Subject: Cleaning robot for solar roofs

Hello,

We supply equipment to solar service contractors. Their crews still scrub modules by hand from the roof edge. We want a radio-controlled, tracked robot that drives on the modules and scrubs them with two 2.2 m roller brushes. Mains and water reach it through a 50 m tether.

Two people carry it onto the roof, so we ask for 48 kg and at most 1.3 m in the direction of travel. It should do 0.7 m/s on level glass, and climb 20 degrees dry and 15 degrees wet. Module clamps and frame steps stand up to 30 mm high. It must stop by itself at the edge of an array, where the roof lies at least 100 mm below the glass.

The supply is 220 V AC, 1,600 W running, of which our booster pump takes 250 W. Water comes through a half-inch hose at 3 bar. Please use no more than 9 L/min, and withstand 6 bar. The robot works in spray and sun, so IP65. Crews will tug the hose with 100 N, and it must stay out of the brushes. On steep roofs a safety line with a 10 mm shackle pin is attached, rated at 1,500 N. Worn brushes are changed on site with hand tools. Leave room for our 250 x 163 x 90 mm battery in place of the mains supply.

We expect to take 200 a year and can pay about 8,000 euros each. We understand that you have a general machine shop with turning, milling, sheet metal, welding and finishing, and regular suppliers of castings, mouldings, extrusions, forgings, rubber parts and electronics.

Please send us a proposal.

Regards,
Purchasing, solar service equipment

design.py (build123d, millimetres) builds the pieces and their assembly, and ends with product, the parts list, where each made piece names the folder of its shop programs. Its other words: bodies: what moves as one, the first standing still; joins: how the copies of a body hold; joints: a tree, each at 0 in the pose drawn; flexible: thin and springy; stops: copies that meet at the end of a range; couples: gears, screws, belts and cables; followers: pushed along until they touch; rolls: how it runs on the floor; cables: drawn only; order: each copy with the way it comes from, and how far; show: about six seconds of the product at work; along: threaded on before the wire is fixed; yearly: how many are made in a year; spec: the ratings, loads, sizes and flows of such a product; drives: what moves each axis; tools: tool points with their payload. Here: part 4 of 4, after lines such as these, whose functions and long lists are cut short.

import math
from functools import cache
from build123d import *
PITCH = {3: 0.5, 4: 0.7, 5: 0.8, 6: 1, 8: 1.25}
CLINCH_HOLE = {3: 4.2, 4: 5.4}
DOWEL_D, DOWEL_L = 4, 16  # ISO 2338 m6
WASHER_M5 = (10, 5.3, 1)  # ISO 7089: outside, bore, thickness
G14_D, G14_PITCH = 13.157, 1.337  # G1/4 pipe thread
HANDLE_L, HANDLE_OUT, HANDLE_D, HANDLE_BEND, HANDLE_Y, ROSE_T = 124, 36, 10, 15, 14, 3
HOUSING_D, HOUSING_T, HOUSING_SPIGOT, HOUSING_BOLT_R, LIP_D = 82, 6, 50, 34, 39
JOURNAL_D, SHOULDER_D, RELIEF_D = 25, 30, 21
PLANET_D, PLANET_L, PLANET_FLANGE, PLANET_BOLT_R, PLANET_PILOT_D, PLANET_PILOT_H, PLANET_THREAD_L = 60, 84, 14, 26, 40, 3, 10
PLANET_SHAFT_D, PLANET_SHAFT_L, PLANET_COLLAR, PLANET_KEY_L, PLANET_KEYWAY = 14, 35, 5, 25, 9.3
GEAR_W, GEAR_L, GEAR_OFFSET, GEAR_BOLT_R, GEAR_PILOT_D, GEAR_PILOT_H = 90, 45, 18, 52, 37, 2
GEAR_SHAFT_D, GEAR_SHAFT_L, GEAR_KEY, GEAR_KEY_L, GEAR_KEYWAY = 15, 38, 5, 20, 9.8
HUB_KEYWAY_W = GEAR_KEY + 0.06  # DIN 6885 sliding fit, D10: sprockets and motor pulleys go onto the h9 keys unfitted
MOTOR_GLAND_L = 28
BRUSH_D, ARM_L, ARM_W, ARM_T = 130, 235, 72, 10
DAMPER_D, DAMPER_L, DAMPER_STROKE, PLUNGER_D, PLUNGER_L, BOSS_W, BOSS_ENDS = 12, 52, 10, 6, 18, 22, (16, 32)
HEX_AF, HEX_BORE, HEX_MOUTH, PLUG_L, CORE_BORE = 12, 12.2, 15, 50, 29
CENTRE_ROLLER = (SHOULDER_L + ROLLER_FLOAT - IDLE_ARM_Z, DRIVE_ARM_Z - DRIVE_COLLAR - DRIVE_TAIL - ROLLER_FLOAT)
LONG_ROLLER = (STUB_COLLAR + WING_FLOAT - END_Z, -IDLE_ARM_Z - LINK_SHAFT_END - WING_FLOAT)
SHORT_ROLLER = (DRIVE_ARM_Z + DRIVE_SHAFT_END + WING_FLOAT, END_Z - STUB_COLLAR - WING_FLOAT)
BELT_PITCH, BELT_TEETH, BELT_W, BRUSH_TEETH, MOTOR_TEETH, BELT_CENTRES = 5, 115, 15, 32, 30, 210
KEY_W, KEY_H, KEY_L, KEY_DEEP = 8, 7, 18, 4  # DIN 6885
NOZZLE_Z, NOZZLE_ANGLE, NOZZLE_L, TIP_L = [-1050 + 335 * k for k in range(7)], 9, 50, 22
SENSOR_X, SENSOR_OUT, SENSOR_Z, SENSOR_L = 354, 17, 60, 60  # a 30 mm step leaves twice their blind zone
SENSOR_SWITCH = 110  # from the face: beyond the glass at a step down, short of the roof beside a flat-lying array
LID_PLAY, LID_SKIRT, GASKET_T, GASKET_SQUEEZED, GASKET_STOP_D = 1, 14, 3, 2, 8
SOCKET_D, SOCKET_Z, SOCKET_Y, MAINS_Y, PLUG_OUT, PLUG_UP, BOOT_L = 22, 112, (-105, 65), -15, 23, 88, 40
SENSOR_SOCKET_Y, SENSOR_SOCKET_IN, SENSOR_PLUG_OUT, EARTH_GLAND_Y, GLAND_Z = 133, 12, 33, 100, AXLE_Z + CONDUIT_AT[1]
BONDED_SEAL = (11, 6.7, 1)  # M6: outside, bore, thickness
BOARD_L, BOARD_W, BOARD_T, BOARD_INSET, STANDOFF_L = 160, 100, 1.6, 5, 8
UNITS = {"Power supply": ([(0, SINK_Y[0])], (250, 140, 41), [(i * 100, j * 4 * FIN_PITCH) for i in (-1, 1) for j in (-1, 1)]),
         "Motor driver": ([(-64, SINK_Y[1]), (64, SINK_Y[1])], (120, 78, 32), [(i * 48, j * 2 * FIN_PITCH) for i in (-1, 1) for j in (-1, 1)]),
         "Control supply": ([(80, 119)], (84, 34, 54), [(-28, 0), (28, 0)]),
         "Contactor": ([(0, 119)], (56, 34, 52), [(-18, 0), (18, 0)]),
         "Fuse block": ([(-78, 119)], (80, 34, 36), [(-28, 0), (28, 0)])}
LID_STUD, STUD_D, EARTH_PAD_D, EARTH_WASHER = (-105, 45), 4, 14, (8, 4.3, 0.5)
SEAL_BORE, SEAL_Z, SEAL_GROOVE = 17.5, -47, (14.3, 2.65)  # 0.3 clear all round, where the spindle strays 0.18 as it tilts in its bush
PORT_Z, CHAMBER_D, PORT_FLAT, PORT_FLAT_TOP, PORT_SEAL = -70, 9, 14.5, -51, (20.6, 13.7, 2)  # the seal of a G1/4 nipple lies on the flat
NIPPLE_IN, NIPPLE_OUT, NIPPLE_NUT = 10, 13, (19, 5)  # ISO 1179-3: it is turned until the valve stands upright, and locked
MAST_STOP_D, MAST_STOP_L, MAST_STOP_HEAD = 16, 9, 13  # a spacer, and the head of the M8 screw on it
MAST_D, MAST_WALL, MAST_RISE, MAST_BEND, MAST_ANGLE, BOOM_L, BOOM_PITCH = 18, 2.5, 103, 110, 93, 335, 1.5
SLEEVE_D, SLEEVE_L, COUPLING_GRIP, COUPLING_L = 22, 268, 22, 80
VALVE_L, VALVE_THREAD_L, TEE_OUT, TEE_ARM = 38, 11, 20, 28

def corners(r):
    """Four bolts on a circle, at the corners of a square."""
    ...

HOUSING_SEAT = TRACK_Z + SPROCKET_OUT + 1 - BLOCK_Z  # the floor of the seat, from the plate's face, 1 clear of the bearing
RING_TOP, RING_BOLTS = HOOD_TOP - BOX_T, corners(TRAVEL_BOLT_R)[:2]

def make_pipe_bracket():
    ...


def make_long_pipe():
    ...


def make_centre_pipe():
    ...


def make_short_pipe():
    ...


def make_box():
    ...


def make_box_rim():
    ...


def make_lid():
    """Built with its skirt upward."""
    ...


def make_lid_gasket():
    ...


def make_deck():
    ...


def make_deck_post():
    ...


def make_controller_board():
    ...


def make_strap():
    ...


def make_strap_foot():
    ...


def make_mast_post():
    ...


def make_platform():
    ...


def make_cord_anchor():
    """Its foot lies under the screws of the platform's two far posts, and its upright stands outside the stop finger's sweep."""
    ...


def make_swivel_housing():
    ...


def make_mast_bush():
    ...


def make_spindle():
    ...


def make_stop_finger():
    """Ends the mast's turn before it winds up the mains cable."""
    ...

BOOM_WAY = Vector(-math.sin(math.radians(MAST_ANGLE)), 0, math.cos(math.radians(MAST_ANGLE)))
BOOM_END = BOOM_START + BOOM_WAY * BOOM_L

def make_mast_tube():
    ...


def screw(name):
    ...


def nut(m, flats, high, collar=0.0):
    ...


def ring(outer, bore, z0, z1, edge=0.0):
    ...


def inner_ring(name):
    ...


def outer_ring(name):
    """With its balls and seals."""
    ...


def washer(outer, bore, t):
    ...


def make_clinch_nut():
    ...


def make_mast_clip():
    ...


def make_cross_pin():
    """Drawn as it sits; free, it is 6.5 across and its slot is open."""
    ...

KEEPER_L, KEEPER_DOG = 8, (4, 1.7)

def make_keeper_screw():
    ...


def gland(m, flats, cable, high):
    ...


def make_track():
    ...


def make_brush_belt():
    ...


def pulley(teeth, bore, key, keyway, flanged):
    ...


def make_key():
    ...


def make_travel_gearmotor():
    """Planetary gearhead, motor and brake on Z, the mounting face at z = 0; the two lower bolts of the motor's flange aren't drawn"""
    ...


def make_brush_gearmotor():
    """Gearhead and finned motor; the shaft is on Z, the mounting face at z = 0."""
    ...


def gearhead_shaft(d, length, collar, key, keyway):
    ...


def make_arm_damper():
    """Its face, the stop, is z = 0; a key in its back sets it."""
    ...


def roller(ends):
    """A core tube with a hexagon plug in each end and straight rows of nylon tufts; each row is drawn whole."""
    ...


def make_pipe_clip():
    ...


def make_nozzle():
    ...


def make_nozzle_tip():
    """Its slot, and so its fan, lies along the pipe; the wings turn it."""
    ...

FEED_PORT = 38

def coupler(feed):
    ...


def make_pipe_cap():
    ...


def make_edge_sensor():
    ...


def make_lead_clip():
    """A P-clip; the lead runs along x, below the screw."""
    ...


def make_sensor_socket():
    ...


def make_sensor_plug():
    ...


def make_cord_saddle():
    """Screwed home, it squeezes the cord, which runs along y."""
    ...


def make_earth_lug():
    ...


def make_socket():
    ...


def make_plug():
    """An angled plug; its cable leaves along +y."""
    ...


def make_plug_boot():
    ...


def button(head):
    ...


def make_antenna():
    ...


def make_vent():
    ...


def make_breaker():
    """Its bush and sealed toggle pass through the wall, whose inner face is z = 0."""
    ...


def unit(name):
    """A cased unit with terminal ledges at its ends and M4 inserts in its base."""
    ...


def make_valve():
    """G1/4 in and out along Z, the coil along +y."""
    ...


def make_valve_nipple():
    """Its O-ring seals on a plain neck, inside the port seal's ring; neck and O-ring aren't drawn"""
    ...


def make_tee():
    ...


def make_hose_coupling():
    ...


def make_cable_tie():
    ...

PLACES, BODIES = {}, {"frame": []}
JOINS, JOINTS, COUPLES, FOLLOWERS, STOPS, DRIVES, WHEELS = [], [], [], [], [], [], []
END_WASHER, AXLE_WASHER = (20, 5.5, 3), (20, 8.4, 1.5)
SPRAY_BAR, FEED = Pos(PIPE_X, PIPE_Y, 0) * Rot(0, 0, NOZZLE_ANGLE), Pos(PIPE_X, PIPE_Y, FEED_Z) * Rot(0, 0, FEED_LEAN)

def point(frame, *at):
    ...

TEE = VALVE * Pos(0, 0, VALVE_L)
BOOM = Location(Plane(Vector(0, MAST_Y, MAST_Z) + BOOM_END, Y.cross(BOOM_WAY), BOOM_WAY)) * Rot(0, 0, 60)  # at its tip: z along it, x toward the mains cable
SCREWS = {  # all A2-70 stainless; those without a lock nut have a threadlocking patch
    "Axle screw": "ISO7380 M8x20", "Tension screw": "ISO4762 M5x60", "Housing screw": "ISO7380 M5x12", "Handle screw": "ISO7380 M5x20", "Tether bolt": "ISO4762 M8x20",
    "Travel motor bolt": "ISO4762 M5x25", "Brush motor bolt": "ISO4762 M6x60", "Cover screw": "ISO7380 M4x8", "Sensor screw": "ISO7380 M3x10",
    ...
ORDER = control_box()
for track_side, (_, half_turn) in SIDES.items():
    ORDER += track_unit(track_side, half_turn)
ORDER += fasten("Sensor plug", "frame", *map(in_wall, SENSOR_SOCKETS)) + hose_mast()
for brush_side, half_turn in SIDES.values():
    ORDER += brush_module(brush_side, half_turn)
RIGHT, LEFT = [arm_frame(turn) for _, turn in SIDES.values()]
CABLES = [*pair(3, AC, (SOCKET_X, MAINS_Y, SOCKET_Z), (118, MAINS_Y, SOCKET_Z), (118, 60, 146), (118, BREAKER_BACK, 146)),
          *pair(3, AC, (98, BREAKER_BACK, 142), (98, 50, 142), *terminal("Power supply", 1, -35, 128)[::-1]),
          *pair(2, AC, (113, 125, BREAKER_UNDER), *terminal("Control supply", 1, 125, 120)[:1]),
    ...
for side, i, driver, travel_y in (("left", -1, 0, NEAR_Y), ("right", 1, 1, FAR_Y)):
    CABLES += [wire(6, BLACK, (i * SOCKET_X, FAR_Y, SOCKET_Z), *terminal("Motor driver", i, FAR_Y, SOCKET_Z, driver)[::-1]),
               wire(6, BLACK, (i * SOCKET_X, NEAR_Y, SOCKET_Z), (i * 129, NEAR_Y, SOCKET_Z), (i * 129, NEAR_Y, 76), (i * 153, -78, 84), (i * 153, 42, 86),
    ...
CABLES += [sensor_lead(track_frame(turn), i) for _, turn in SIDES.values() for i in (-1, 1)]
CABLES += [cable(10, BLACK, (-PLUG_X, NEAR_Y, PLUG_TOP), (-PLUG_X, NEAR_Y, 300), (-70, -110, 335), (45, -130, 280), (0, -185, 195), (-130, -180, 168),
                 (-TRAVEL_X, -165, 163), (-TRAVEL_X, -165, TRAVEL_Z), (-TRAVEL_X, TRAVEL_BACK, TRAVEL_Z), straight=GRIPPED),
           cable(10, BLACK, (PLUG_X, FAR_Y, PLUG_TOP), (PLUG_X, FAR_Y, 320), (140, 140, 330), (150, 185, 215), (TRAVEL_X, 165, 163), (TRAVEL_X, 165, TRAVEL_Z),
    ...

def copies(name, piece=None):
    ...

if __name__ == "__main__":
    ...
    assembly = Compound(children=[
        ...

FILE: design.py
        *copies("Pipe bracket", make_pipe_bracket()),  # Pipe bracket
        *copies("Long pipe", make_long_pipe()),  # Long pipe
        *copies("Centre pipe", make_centre_pipe()),  # Centre pipe
        *copies("Short pipe", make_short_pipe()),  # Short pipe
        *copies("Box", make_box()),  # Box
        *copies("Box rim", make_box_rim()),  # Box rim
        *copies("Lid", make_lid()),  # Lid
        *copies("Lid gasket", make_lid_gasket()),  # Lid gasket
        *copies("Deck", make_deck()),  # Deck
        *copies("Deck post", make_deck_post()),  # Deck post
        *copies("Controller board", make_controller_board()),  # Controller board
        *copies("Strap", make_strap()),  # Strap
        *copies("Strap foot", make_strap_foot()),  # Strap foot
        *copies("Mast post", make_mast_post()),  # Mast post
        *copies("Platform", make_platform()),  # Platform
        *copies("Cord anchor", make_cord_anchor()),  # Cord anchor
        *copies("Swivel housing", make_swivel_housing()),  # Swivel housing
        *copies("Mast bush", make_mast_bush()),  # Mast bush
        *copies("Spindle", make_spindle()),  # Spindle
        *copies("Stop finger", make_stop_finger()),  # Stop finger
        *copies("Mast tube", make_mast_tube()),  # Mast tube
        *copies("Track", make_track()),  # Track
        *copies("Travel gearmotor", make_travel_gearmotor()),  # Travel gearmotor
        *copies("Travel gearhead shaft", gearhead_shaft(PLANET_SHAFT_D, PLANET_SHAFT_L, PLANET_COLLAR, PLANET_KEY_L, PLANET_KEYWAY)),  # Travel gearhead shaft
        *copies("Brush gearmotor", make_brush_gearmotor()),  # Brush gearmotor
        *copies("Brush gearhead shaft", gearhead_shaft(GEAR_SHAFT_D, GEAR_SHAFT_L, GEAR_PILOT_H, GEAR_KEY_L, GEAR_KEYWAY)),  # Brush gearhead shaft
        *copies("Motor pulley", pulley(MOTOR_TEETH, GEAR_SHAFT_D, HUB_KEYWAY_W, GEAR_KEYWAY, flanged=True)),  # Motor pulley
        *copies("Brush pulley", pulley(BRUSH_TEETH, JOURNAL_D, KEY_W, JOURNAL_D / 2 + 3.3, flanged=False)),  # Brush pulley
        *copies("Brush belt", make_brush_belt()),  # Brush belt
        *copies("Key", make_key()),  # Key
        *copies("Arm damper", make_arm_damper()),  # Arm damper
        *copies("Damper plunger", ring(PLUNGER_D, 0, 0, PLUNGER_L, 0.3)),  # Damper plunger
        *copies("Centre roller", roller(CENTRE_ROLLER)),  # Centre roller
        *copies("Long roller", roller(LONG_ROLLER)),  # Long roller
        *copies("Short roller", roller(SHORT_ROLLER)),  # Short roller
        *copies("Bearing 6001 outer", outer_ring("6001")),  # Bearing 6001 outer
        *copies("Bearing 6001 inner", inner_ring("6001")),  # Bearing 6001 inner
        *copies("Bearing 6002 outer", outer_ring("6002")),  # Bearing 6002 outer
        *copies("Bearing 6002 inner", inner_ring("6002")),  # Bearing 6002 inner
        *copies("Bearing 6905 outer", outer_ring("6905")),  # Bearing 6905 outer
        *copies("Bearing 6905 inner", inner_ring("6905")),  # Bearing 6905 inner
        *copies("Hub cap", ring(LIP_D + 0.4, 0, HOUSING_SEAT - HOUSING_T, 0)),  # Hub cap
        *copies("Handle washer", washer(20, 5.5, ROSE_T)),  # Handle washer
        *copies("Pipe clip", make_pipe_clip()),  # Pipe clip
        *copies("Nozzle", make_nozzle()),  # Nozzle
        *copies("Nozzle tip", make_nozzle_tip()),  # Nozzle tip
        *copies("Feed tee", coupler(feed=True)),  # Feed tee
        *copies("Pipe union", coupler(feed=False)),  # Pipe union
        *copies("Pipe cap", make_pipe_cap()),  # Pipe cap
        *copies("Water valve", make_valve()),  # Water valve
        *copies("Valve nipple", make_valve_nipple()),  # Valve nipple
        *copies("Nipple nut", nut(G14_D, *NIPPLE_NUT)),  # Nipple nut
        *copies("Water tee", make_tee()),  # Water tee
        *copies("Hose coupling", make_hose_coupling()),  # Hose coupling
        *copies("Boom sleeve", ring(SLEEVE_D, MAST_D - 1, 0, SLEEVE_L)),  # Boom sleeve
        *copies("Cable tie", make_cable_tie()),  # Cable tie
        *copies("Cord saddle", make_cord_saddle()),  # Cord saddle
        *copies("Lead clip", make_lead_clip()),  # Lead clip
        *copies("Mast clip", make_mast_clip()),  # Mast clip
        *copies("Port seal", washer(*PORT_SEAL)),  # Port seal
        *copies("Swivel seal", Torus(SEAL_GROOVE[0] / 2 + 1, 1)),  # Swivel seal
        *copies("Power supply", unit("Power supply")),  # Power supply
        *copies("Motor driver", unit("Motor driver")),  # Motor driver
        *copies("Control supply", unit("Control supply")),  # Control supply
        *copies("Breaker", make_breaker()),  # Breaker
        *copies("Vent", make_vent()),  # Vent
        *copies("Contactor", unit("Contactor")),  # Contactor
        *copies("Fuse block", unit("Fuse block")),  # Fuse block
        *copies("Edge sensor", make_edge_sensor()),  # Edge sensor
        *copies("Sensor socket", make_sensor_socket()),  # Sensor socket
        *copies("Sensor plug", make_sensor_plug()),  # Sensor plug
        *copies("Antenna", make_antenna()),  # Antenna
        *copies("Stop button", button([(20, 4), (20, 14), (40, 16), (40, 23), (26, 28), (0, 29)])),  # Stop button
        *copies("Start button", button([(22, 4), (22, 9), (0, 9)])),  # Start button
        *copies("Motor socket", make_socket()),  # Motor socket
        *copies("Mains socket", make_socket()),  # Mains socket
        *copies("Motor plug", make_plug()),  # Motor plug
        *copies("Mains plug", make_plug()),  # Mains plug
        *copies("Motor plug boot", make_plug_boot()),  # Motor plug boot
        *copies("Mains plug boot", make_plug_boot()),  # Mains plug boot
        *copies("Motor gland", gland(20, 24, 12, MOTOR_GLAND_L)),  # Motor gland
        *copies("Cable gland", gland(12, 15, 6, 22)),  # Cable gland
        *copies("Gland nut", nut(12, 18, 6)),  # Gland nut
        *copies("Sensor nut", nut(12, 18, 6)),  # Sensor nut
        *copies("Damper nut", nut(DAMPER_D, 18, 6)),  # Damper nut
        *copies("Hood nut", nut(20, 26, 6)),  # Hood nut
        *copies("Panel nut", nut(SOCKET_D, 27, 4)),  # Panel nut
        *copies("Earth stud", ring(STUD_D, 0, 0, 12)),  # Earth stud
        *copies("Earth washer", washer(*EARTH_WASHER)),  # Earth washer
        *copies("Earth lug", make_earth_lug()),  # Earth lug
        *copies("End washer", washer(*END_WASHER)),  # End washer
        *copies("Axle washer", washer(*AXLE_WASHER)),  # Axle washer
        *copies("Earth nut", nut(4, 7, 3.2, 1.8)),  # Earth nut
        *copies("Standoff", ring(CLINCH_HOLE[3], 3, 0, STANDOFF_L)),  # Standoff
        *copies("Clinch nut M4", make_clinch_nut()),  # Clinch nut M4
        *copies("Lock nut M8", nut(8, 13, 6.8, 2.4)),  # Lock nut M8
        *copies("Dowel", ring(DOWEL_D, 0, 0, DOWEL_L, 0.4)),  # Dowel
        *copies("Cross pin", make_cross_pin()),  # Cross pin
        *copies("Washer M5", washer(*WASHER_M5)),  # Washer M5
        *copies("Bonded seal", washer(*BONDED_SEAL)),  # Bonded seal
        *copies("Gasket stop", washer(GASKET_STOP_D, 4.3, GASKET_SQUEEZED)),  # Gasket stop
        *copies("Stop spacer", washer(MAST_STOP_D, 8.4, MAST_STOP_L)),  # Stop spacer
        *copies("Keeper screw", make_keeper_screw()),  # Keeper screw
        *copies("Sealing screw", screw("ISO7380 M4x8")),  # Sealing screw
        *copies("Sink screw", screw("ISO7380 M4x12")),  # Sink screw
        *copies("Axle screw"),  # Axle screw
        *copies("Tension screw"),  # Tension screw
        *copies("Housing screw"),  # Housing screw
        *copies("Handle screw"),  # Handle screw
        *copies("Tether bolt"),  # Tether bolt
        *copies("Travel motor bolt"),  # Travel motor bolt
        *copies("Brush motor bolt"),  # Brush motor bolt
        *copies("Cover screw"),  # Cover screw
        *copies("Sensor screw"),  # Sensor screw
        *copies("Collar screw"),  # Collar screw
        *copies("Pulley screw"),  # Pulley screw
        *copies("Rod screw"),  # Rod screw
        *copies("Rail screw"),  # Rail screw
        *copies("Gusset screw"),  # Gusset screw
        *copies("Hub screw"),  # Hub screw
        *copies("Face screw"),  # Face screw
        *copies("Stay screw"),  # Stay screw
        *copies("Bracket screw"),  # Bracket screw
        *copies("Edge screw"),  # Edge screw
        *copies("Skid screw"),  # Skid screw
        *copies("Clip screw"),  # Clip screw
        *copies("Stop bolt"),  # Stop bolt
        *copies("Block bolt"),  # Block bolt
        *copies("Post bolt"),  # Post bolt
        *copies("Box bolt"),  # Box bolt
        *copies("Board screw"),  # Board screw
        *copies("Deck screw"),  # Deck screw
        *copies("Foot screw"),  # Foot screw
        *copies("Swivel screw"),  # Swivel screw
        *copies("Post screw"),  # Post screw
        *copies("Platform screw"),  # Platform screw
        *copies("Mast stop"),  # Mast stop
        *copies("Earth screw"),  # Earth screw
        *copies("Strap screw"),  # Strap screw
        *copies("End screw"),  # End screw
        *copies("Gearhead screw"),  # Gearhead screw
        *copies("Carrier screw"),  # Carrier screw
        *copies("Anchor screw"),  # Anchor screw
        *copies("Saddle screw"),  # Saddle screw
    ])


def made(material, finish, *names):
    return {name: {"folder": name.lower().replace(" ", "_"), "material": material, "finish": finish} for name in names}


def bought(what, material, finish, grams, *threads):
    return {"bought": what, "material": material, "finish": finish, "grams": grams, **({"threads": list(threads)} if threads else {})}


def thread(male, d, pitch, start, end):
    """Its ends are points, or heights on Z."""
    start, end = ([0, 0, at] if isinstance(at, (int, float)) else list(at) for at in (start, end))
    return {"male": male, "d": d, "pitch": pitch, "from": start, "to": end}


def boxed(name, what, material, finish, grams):
    return {name: bought(what, material, finish, grams, *[thread(False, 4, PITCH[4], (*at, 0), (*at, 8)) for at in UNITS[name][2]])}


TRAVEL_MOTOR = "brushless DC gear motor 48 V 250 W 3000 rpm, 60 mm frame, planetary 20:1, 40 N m, IP65, Hall sensors, spring-applied brake 1.6 N m 48 V 8 W"
BRUSH_MOTOR = "brushless DC gear motor 48 V 250 W 3000 rpm, 90 mm frame, 7.5:1, IP65, Hall sensors"
SHOCK_ABSORBER = "hydraulic shock absorber M12 x 1, stainless, 10 mm stroke, 14 J, with return spring and fixed stop"
NIPPLE = "adjustable double nipple G1/4 x R1/4, ISO 1179-3, with lock nut, EPDM O-ring and retaining ring"
NOZZLE = "nozzle body with pipe clip for 20 mm pipe"
MOTOR_PLUG = "angled circular plug IP67, 12 pins, 25 A"
# The tether is sold with both its plugs; the one at the wall socket, 50 m away, isn't drawn
MAINS_PLUG = "cord set 50 m H07RN-F 3G1.5, 250 V 10 A: wall plug with 30 mA residual-current breaker, angled 3-pin circular plug IP67 at the robot"
STEEL, ALLOY, NYLON = "stainless steel 304", "aluminium 6061-T6", "PA6"
PANEL_THREAD, PLUG_THREAD = thread(True, SOCKET_D, 1, 0, -10), thread(True, SOCKET_D, 1, 9, 2)
HARDWARE = {"Gland nut": "ISO4035 M12x1.5", "Sensor nut": "ISO4035 M12x1", "Earth stud": "STUD M4x12", "Earth nut": "ISO10511 M4", "Standoff": "STANDOFF M3x8",
            "Clinch nut M4": "CLINCH M4", "Lock nut M8": "ISO7040 M8", "Dowel": "ISO2338 4x16", "Mast clip": "DIN6799 12",
            "Washer M5": "ISO7089 M5", "Damper nut": "ISO4035 M12x1"}

product = {
    "name": "Solar panel cleaning robot",
    "yearly": 200,
    "pieces": {
        **made(ALLOY, "aluminium", "Outer plate", "Inner plate", "Cross member", "Sprocket", "Idler", "Bearing housing", "Idler sleeve", "Idler spacer", "Wheel sleeve",
               "Wheel spacer", "Spacer", "Cover ring", "Face plate", "Motor cover", "Cover cap", "Drive arm", "Idle arm", "End plate", "Short rail", "Long rail",
               "Short rod", "Long rod", "Pivot hub", "Pivot block", "Collar", "Stop lever", "Stay bar", "Motor bracket", "Drive shaft", "Link shaft", "End stub",
               "Pipe bracket", "Deck post", "Strap foot", "Mast post", "Platform", "Swivel housing", "Bearing carrier"),
        **made("aluminium 6063-T6", "aluminium", "Heat sink"),
        **made("aluminium 5052-H32", "aluminium", "Sensor bracket", "Gusset", "Deck", "Strap", "Box", "Box rim", "Lid", "Travel hood", "Cord anchor"),
        **made(STEEL, "stainless steel", "Pivot tube", "Idler axle", "Wheel axle", "Handle", "Tether post", "Stop sleeve", "Spindle", "Stop finger"),
        "Mast tube": {**made(STEEL, "stainless steel", "Mast tube")["Mast tube"],
                      "threads": [thread(True, MAST_D, BOOM_PITCH, BOOM_END, BOOM_END - BOOM_WAY * COUPLING_GRIP)]},
        **made("acetal (POM)", "white plastic", "Road wheel", "Track roller", "Skid", "Pivot bush", "Mast bush"),
        **made("PVC", "white plastic", "Long pipe", "Centre pipe", "Short pipe", "Lead conduit"),
        **made("foam", "black rubber", "Lid gasket"),
        **made("FR4", "green plastic", "Controller board"),
        **{name: {"bought": f"{size} A2-70", "material": STEEL} for name, size in SCREWS.items()},
        **{f"Bearing {size} {part}": {"bought": f"BEARING {size}", "material": "stainless steel 420"} for size in ("6001", "6002")
           for part in ("outer", "inner")},  # sealed, 2RS
        "Bearing 6905 outer": bought("sealed stainless ball bearing 6905-2RS, 25 x 42 x 9", "stainless steel 420", "#3a3632 paint", 27),
        "Bearing 6905 inner": bought("sealed stainless ball bearing 6905-2RS, 25 x 42 x 9", "stainless steel 420", "stainless steel", 15),
        "Track": bought("timing belt ATK10 K13 80 x 1540, aramid cords, 4 mm red rubber backing", "rubber NR", "#c8404f rubber",
                        1180),  # polyurethane under the rubber; the guide's flanks slope
        "Travel gearmotor": bought(TRAVEL_MOTOR, "aluminium A380", "#8d8f8c paint", 2650,
                                   *[thread(False, 5, PITCH[5], (*at, 0), (*at, -PLANET_THREAD_L)) for at in corners(PLANET_BOLT_R)],
                                   *[thread(False, 5, PITCH[5], (*at, -PLANET_L), (*at, PLANET_THREAD_L - PLANET_L)) for at in RING_BOLTS]),
        "Travel gearhead shaft": bought(TRAVEL_MOTOR, "steel C45", "steel", 90, thread(False, 5, PITCH[5], PLANET_SHAFT_L, PLANET_SHAFT_L - 14)),
        "Brush gearmotor": bought(BRUSH_MOTOR, "aluminium A380", "#8d8f8c paint", 2400),
        "Brush gearhead shaft": bought(BRUSH_MOTOR, "steel C45", "steel", 110),
        "Motor pulley": bought("timing pulley 30-5M-15, bore 15, keyway 5 D10", ALLOY, "aluminium", 85, thread(False, 5, PITCH[5], (0, GEAR_SHAFT_D / 2, 0), (0, 21, 0))),
        "Brush pulley": bought("timing pulley 32-5M-15 without flanges, bore 25, keyway 8", ALLOY, "aluminium", 75,
                               thread(False, 5, PITCH[5], (0, JOURNAL_D / 2, 0), (0, 22, 0))),
        "Brush belt": bought("timing belt 575-5M-15", "rubber CR", "black rubber", 32),
        "Key": bought("parallel key DIN 6885 A 8 x 7 x 18", STEEL, "stainless steel", 7),
        "Arm damper": bought(SHOCK_ABSORBER, STEEL, "stainless steel", 38, thread(True, DAMPER_D, 1, 0, DAMPER_L)),
        "Damper plunger": bought(SHOCK_ABSORBER, "stainless steel 420", "stainless steel", 4),
        # A roller's core grows with heat like the frame, and not with water; only the core is hard, and the bristles bend
        **{name: bought(f"roller brush {BRUSH_D} x {ends[1] - ends[0]:g}, PA612 bristles 0.2 mm in PP rings on a 32 x 1.5 aluminium tube, "
                        f"end plugs for {HEX_AF} mm hexagon", "PP", "#e2dccd plastic", round(0.9 * (ends[1] - ends[0])))
           for name, ends in (("Centre roller", CENTRE_ROLLER), ("Long roller", LONG_ROLLER), ("Short roller", SHORT_ROLLER))},
        "Hub cap": bought("sealing cap 39 mm", "rubber NBR", "black rubber", 4),
        "Handle washer": bought("thick washer 20 x 5.5 x 3", STEEL, "blackened steel", 7),
        "Pipe clip": bought("pipe clip for 20 mm pipe", "PP", "white plastic", 4),
        "Nozzle": bought(NOZZLE, "PP", "black plastic", 14, thread(True, 12, 1, (NOZZLE_L, 0, 0), (NOZZLE_L + 8, 0, 0))),
        "Nozzle tip": bought("flat fan tip, 110 degrees, 0.57 L/min at 3 bar", "PP", "#d8304a plastic", 4, thread(False, 12, 1, 0, 8)),
        "Feed tee": bought("union tee, 20 mm solvent sockets, 12 mm push-in branch", "PVC", "#1a8fd8 plastic", 45),
        "Pipe union": bought("union, 20 mm solvent sockets", "PVC", "#1a8fd8 plastic", 40),
        "Pipe cap": bought("end cap for 20 mm pipe", "PVC", "white plastic", 9),
        "Water valve": bought("solenoid valve G1/4, Kv 0.5, normally shut, 48 V 6 W, IP65", STEEL, "#b9b6ae paint", 170, thread(False, G14_D, G14_PITCH, 0, VALVE_THREAD_L),
                              thread(False, G14_D, G14_PITCH, VALVE_L, VALVE_L - VALVE_THREAD_L)),
        "Valve nipple": bought(NIPPLE, STEEL, "stainless steel", 26, thread(True, G14_D, G14_PITCH, NIPPLE_OUT - 4, -NIPPLE_IN),
                               thread(True, G14_D, G14_PITCH, NIPPLE_OUT, NIPPLE_OUT + NIPPLE_IN)),
        "Nipple nut": bought(NIPPLE, STEEL, "stainless steel", 7, thread(False, G14_D, G14_PITCH, 0, NIPPLE_NUT[1])),
        "Port seal": bought(NIPPLE, STEEL, "stainless steel", 2),
        "Water tee": bought("swivelling push-in branch tee G1/4 x 12 mm, with its O-ring", "acetal (POM)", "#3f6cb4 plastic", 30, thread(True, G14_D, G14_PITCH, 0, -9)),
        "Hose coupling": bought("quick hose coupling, M18 x 1.5 with a flat washer to 1/2 inch hose", "PP", "#e6d23c plastic", 45,
                                thread(False, MAST_D, BOOM_PITCH, 0, -COUPLING_GRIP)),
        "Boom sleeve": bought("rubber hose 17 x 21, as a chafe guard", "rubber EPDM", "#34508f rubber", 48),
        "Cable tie": {**bought("cable tie 9 mm, PA66, drawn tight", NYLON, "white plastic", 2), "flexible": True},
        "Cord saddle": bought("cord clamp for a 9.5 mm cord, two M4 screws 18 apart", "PA6-GF30", "light grey plastic", 4),
        "Lead clip": bought("P-clip for a 4 mm cable, M3", NYLON, "light grey plastic", 0.4),
        "Swivel seal": {"bought": "ORING 14x2", "material": "rubber EPDM"},
        **boxed("Power supply", "power supply 230 V AC to 48 V 31.5 A 1500 W, 96% efficient, cooled through its base", ALLOY, "aluminium", 2200),
        **boxed("Control supply", "power supply 230 V AC to 48 V 1 A 48 W, double insulated", "PC V0", "light grey plastic", 200),
        **boxed("Motor driver", "two-channel brushless motor driver 48 V, 15 A a channel, input limit 15 A, RS-485, with braking clamp, cooled through its base",
                ALLOY, "black paint", 330),
        "Breaker": bought("two-pole circuit breaker and main switch 250 V 10 A, sealed toggle, IP67", "PC V0", "black plastic", 120, thread(True, 12, 1, 0, 11)),
        "Vent": bought("pressure-equalising membrane vent M12 x 1.5, IP67", NYLON, "light grey plastic", 3, thread(True, 12, 1.5, 0, -8)),
        **boxed("Contactor", "two-pole DC contactor 48 V 40 A, coil 48 V 3 W", "PC V0", "black plastic", 140),
        **boxed("Fuse block", "fuse block with minus bar, two fast fuses 58 V 20 A", "PC V0", "black plastic", 80),
        # Antenna, breaker, vent, buttons, sockets and glands come with their own panel gaskets, which aren't drawn
        "Edge sensor": bought(f"ultrasonic sensor M12, 12 V, 15 to 200 mm, switching point set to {SENSOR_SWITCH} mm, PNP output, on while it sees a nearer surface, "
                              "IP67, lead leaving sideways",
                              STEEL, "stainless steel", 22, thread(True, 12, 1, 0, SENSOR_L - 10)),
        "Sensor socket": bought("panel socket M8, 3 pins, IP67, M12 x 1 bush, with leads", "brass C360", "nickel", 14, thread(True, 12, 1, 0, -SENSOR_SOCKET_IN),
                                thread(True, 8, 1, 10, 3)),

        "Sensor plug": bought("plug M8, 3 pins, IP67, moulded on the sensor's lead", "TPU", "light grey plastic", 5, thread(False, 8, 1, 3, 10)),
        "Antenna": bought("puck antenna 433 MHz, IP67", "ASA", "#6b6d70 plastic", 25, thread(True, 12, 1, 0, -12)),
        "Stop button": bought("emergency stop button 22 mm, latching, 48 V 6 A, IP65", "PC V0", "red plastic", 45, thread(True, SOCKET_D, 1, 0, -14)),
        "Start button": bought("push button 22 mm with lamp, 12 V, IP65", "PC V0", "green plastic", 30, thread(True, SOCKET_D, 1, 0, -14)),
        "Motor socket": bought("circular panel socket IP67, 12 pins, 25 A, bush with two flats", "zinc", "nickel", 28, PANEL_THREAD, PLUG_THREAD),
        "Mains socket": bought("circular panel inlet IP67, 3 pins, 250 V 16 A, bush with two flats", "zinc", "nickel", 28, PANEL_THREAD, PLUG_THREAD),
        "Motor plug": bought(MOTOR_PLUG, "zinc", "nickel", 75, thread(False, SOCKET_D, 1, 2, 9)),
        "Mains plug": bought(MAINS_PLUG, "zinc", "nickel", 75, thread(False, SOCKET_D, 1, 2, 9)),
        "Motor plug boot": bought(MOTOR_PLUG, NYLON, "black plastic", 10),
        "Mains plug boot": bought(MAINS_PLUG, NYLON, "black plastic", 10),
        "Motor gland": bought("cable gland M20 x 1.5, IP68", NYLON, "black plastic", 11, thread(True, 20, 1.5, 0, -8)),
        "Hood nut": bought("gland lock nut M20 x 1.5", NYLON, "black plastic", 2, thread(False, 20, 1.5, 0, 6)),
        "Panel nut": bought("panel nut M22 x 1", "brass C360", "nickel", 8, thread(False, SOCKET_D, 1, 0, 4)),
        "Earth washer": bought("serrated lock washer DIN 6798 A 4.3", STEEL, "stainless steel", 0.2),  # its teeth aren't drawn
        "Earth lug": bought("ring terminal M4", "copper", "tin", 1.5),
        "End washer": bought("shaft end washer 20 x 5.5 x 3", STEEL, "stainless steel", 7),
        "Axle washer": bought("large washer 20 x 8.4 x 1.5", STEEL, "stainless steel", 3),
        "Cross pin": bought("slotted spring pin ISO 8752 6 x 40", "stainless spring steel 301", "stainless steel", 5.6),
        "Keeper screw": bought("dog point set screw ISO 4028 M6 x 8, with locking patch", STEEL, "stainless steel", 1.2,
                               thread(True, 6, PITCH[6], 0, KEEPER_DOG[1] + 0.5 - KEEPER_L)),
        "Sealing screw": bought("self-sealing button head screw M4 x 8, O-ring under the head", STEEL, "stainless steel", 1.2, thread(True, 4, PITCH[4], 0, -8)),
        "Sink screw": bought("self-sealing button head screw M4 x 12, O-ring under the head", STEEL, "stainless steel", 1.5, thread(True, 4, PITCH[4], 0, -12)),
        "Bonded seal": bought("bonded sealing washer M6, 6.7 x 11 x 1", STEEL, "stainless steel", 0.4),  # its rubber lip isn't drawn
        "Gasket stop": bought("spacer 8 x 4.3 x 2", STEEL, "stainless steel", 0.6),
        "Stop spacer": bought("spacer 16 x 8.4 x 9", STEEL, "stainless steel", 10),
        "Cable gland": {"bought": "GLAND M12"},
        **{name: {"bought": size, "material": STEEL} for name, size in HARDWARE.items()},
    },
    "bodies": BODIES,
    "joins": JOINS,
    "joints": JOINTS,
    "stops": STOPS,
    "couples": COUPLES,
    "followers": FOLLOWERS,
    "drives": DRIVES,
    "tools": [{"on": f"Centre roller-{k}", "at": point(frame, ARM_L, 0, 0), "payload_kg": 0} for k, frame in enumerate((RIGHT, LEFT), 1)],  # it carries no payload
    "rolls": {"along": [1, 0, 0], "wheels": WHEELS},
    # Mains: 220 V AC, 7.3 A, 1600 W. The 30 mA residual-current breaker is in the cord set's wall plug, so it guards the whole tether and is reset on dry ground.
    #   The cord is tied along the boom and clamped behind the mast.
    #   From the inlet through the two-pole 10 A breaker, the main switch, whose toggle is outside the box, to both supplies.
    #   The inlet's earth has a stud of its own in the box's floor; power supply, lid and mast are bonded to three more.
    # 48 V, 31.5 A, from the power supply: through the 40 A contactor and two 20 A fuses, which that current blows, to the two drivers.
    #   Each driver runs one track motor (6 A rated, 9 A peak) and one brush motor (6 A rated, 12 A peak, to start), and draws 15 A at most: 24 A rated, 30 A peak in all.
    #   Supply and drivers lose 80 W at rated load, through the floor into the heat sinks; in the sun they stand about 20 K over the air.
    #   A 12-pin socket, plug and cable carry each motor's phases, Hall sensors and brake.
    # 48 V, 1 A, from the control supply to the controller board, with its own 2 A fuse, so that no load on the drives drops the board or the brakes.
    #   The board switches 48 V to the contactor's coil, the two brakes and the water valve, 0.6 A in all.
    #   They lie behind the stop button, which so cuts the drives and the water and sets the brakes.
    # 12 V, 0.5 A, from the board: the start button's lamp, and behind a self-resetting fuse four edge sensors, each on its own socket and optocoupler.
    #   A sensor's output is on while it sees glass within its switching point, so the roof below, or a broken or unplugged lead, reads as an edge.
    # 3.3 V, 0.5 A, from the board: processor with its crystal, 433 MHz radio with its antenna cable, RS-485 to the drivers, and a tilt sensor. There is no fan.
    #   Each RS-485 socket has a TVS array. The board's plugs are JST VH (supply), PH (drivers, start button) and XH (stop button, sensors, coils): like plugs have like pins.
    #   Downhill the tilt sensor holds the speed to 0.55 m/s, from which the robot stops in 200 on wet 15 degrees; the edge sensors lead its middle by 354.
    "cables": CABLES,
    "order": ORDER,
    # Both brushes turn inward where they touch: the leading one rolls up a step, and their drags cancel
    "show": [{"move": {"right brush": 720, "left brush": 720}, "seconds": 0.8, "steady": True},
             {"move": {"roll": 500, "right brush": 2160, "left brush": 2160, "mast": 50}, "seconds": 1.6, "steady": True},
             {"move": {"roll": 750, "right brush": 2880, "left brush": 2880, "right arm": -16}, "seconds": 0.8, "steady": True},
             {"move": {"roll": 1000, "right brush": 3600, "left brush": 3600, "right arm": 0, "left arm": -16, "mast": 0}, "seconds": 0.8, "steady": True},
             {"move": {"roll": 0, "right brush": 5400, "left brush": 5400, "left arm": 0, "mast": -50}, "seconds": 2, "steady": True}],
    "spec": {"grams": 48000, "size": [1300, None, None], "volts": 220, "watts": 1600, "ip": 65,
             "flows": [{"of": "water", "bar": 3, "in": point(BOOM, 0, 0, 35), "out": point(TEE, TEE_ARM - 4, 0, TEE_OUT), "bore": 7},
                       {"of": "water", "bar": 3, "in": point(RIGHT * FEED, 0, FEED_PORT - 4, 0), "out": point(RIGHT * SPRAY_BAR, NOZZLE_L + TIP_L - 3, 0, NOZZLE_Z[0]),
                        "bore": 1}],
             "loads": [{"on": "Mast tube-1", "newtons": 100, "way": [0, 0, -1], "at": point(BOOM, 0, 0, -COUPLING_GRIP)},
                       {"joint": "mast", "newton_metres": 50},  # a snagged hose
                       {"joint": "right arm", "newton_metres": 60},  # 1.5 times what the shock absorber passes on when a brush frame drops
                       {"on": "Tether post-1", "newtons": 1500, "way": [0, -1, 0]},  # four times the weight's pull on 45 degrees
                       {"on": "Handle-1", "newtons": 350, "way": [0, 0, 1]},
                       {"in": "Long pipe-1", "bar": 6}]},
}
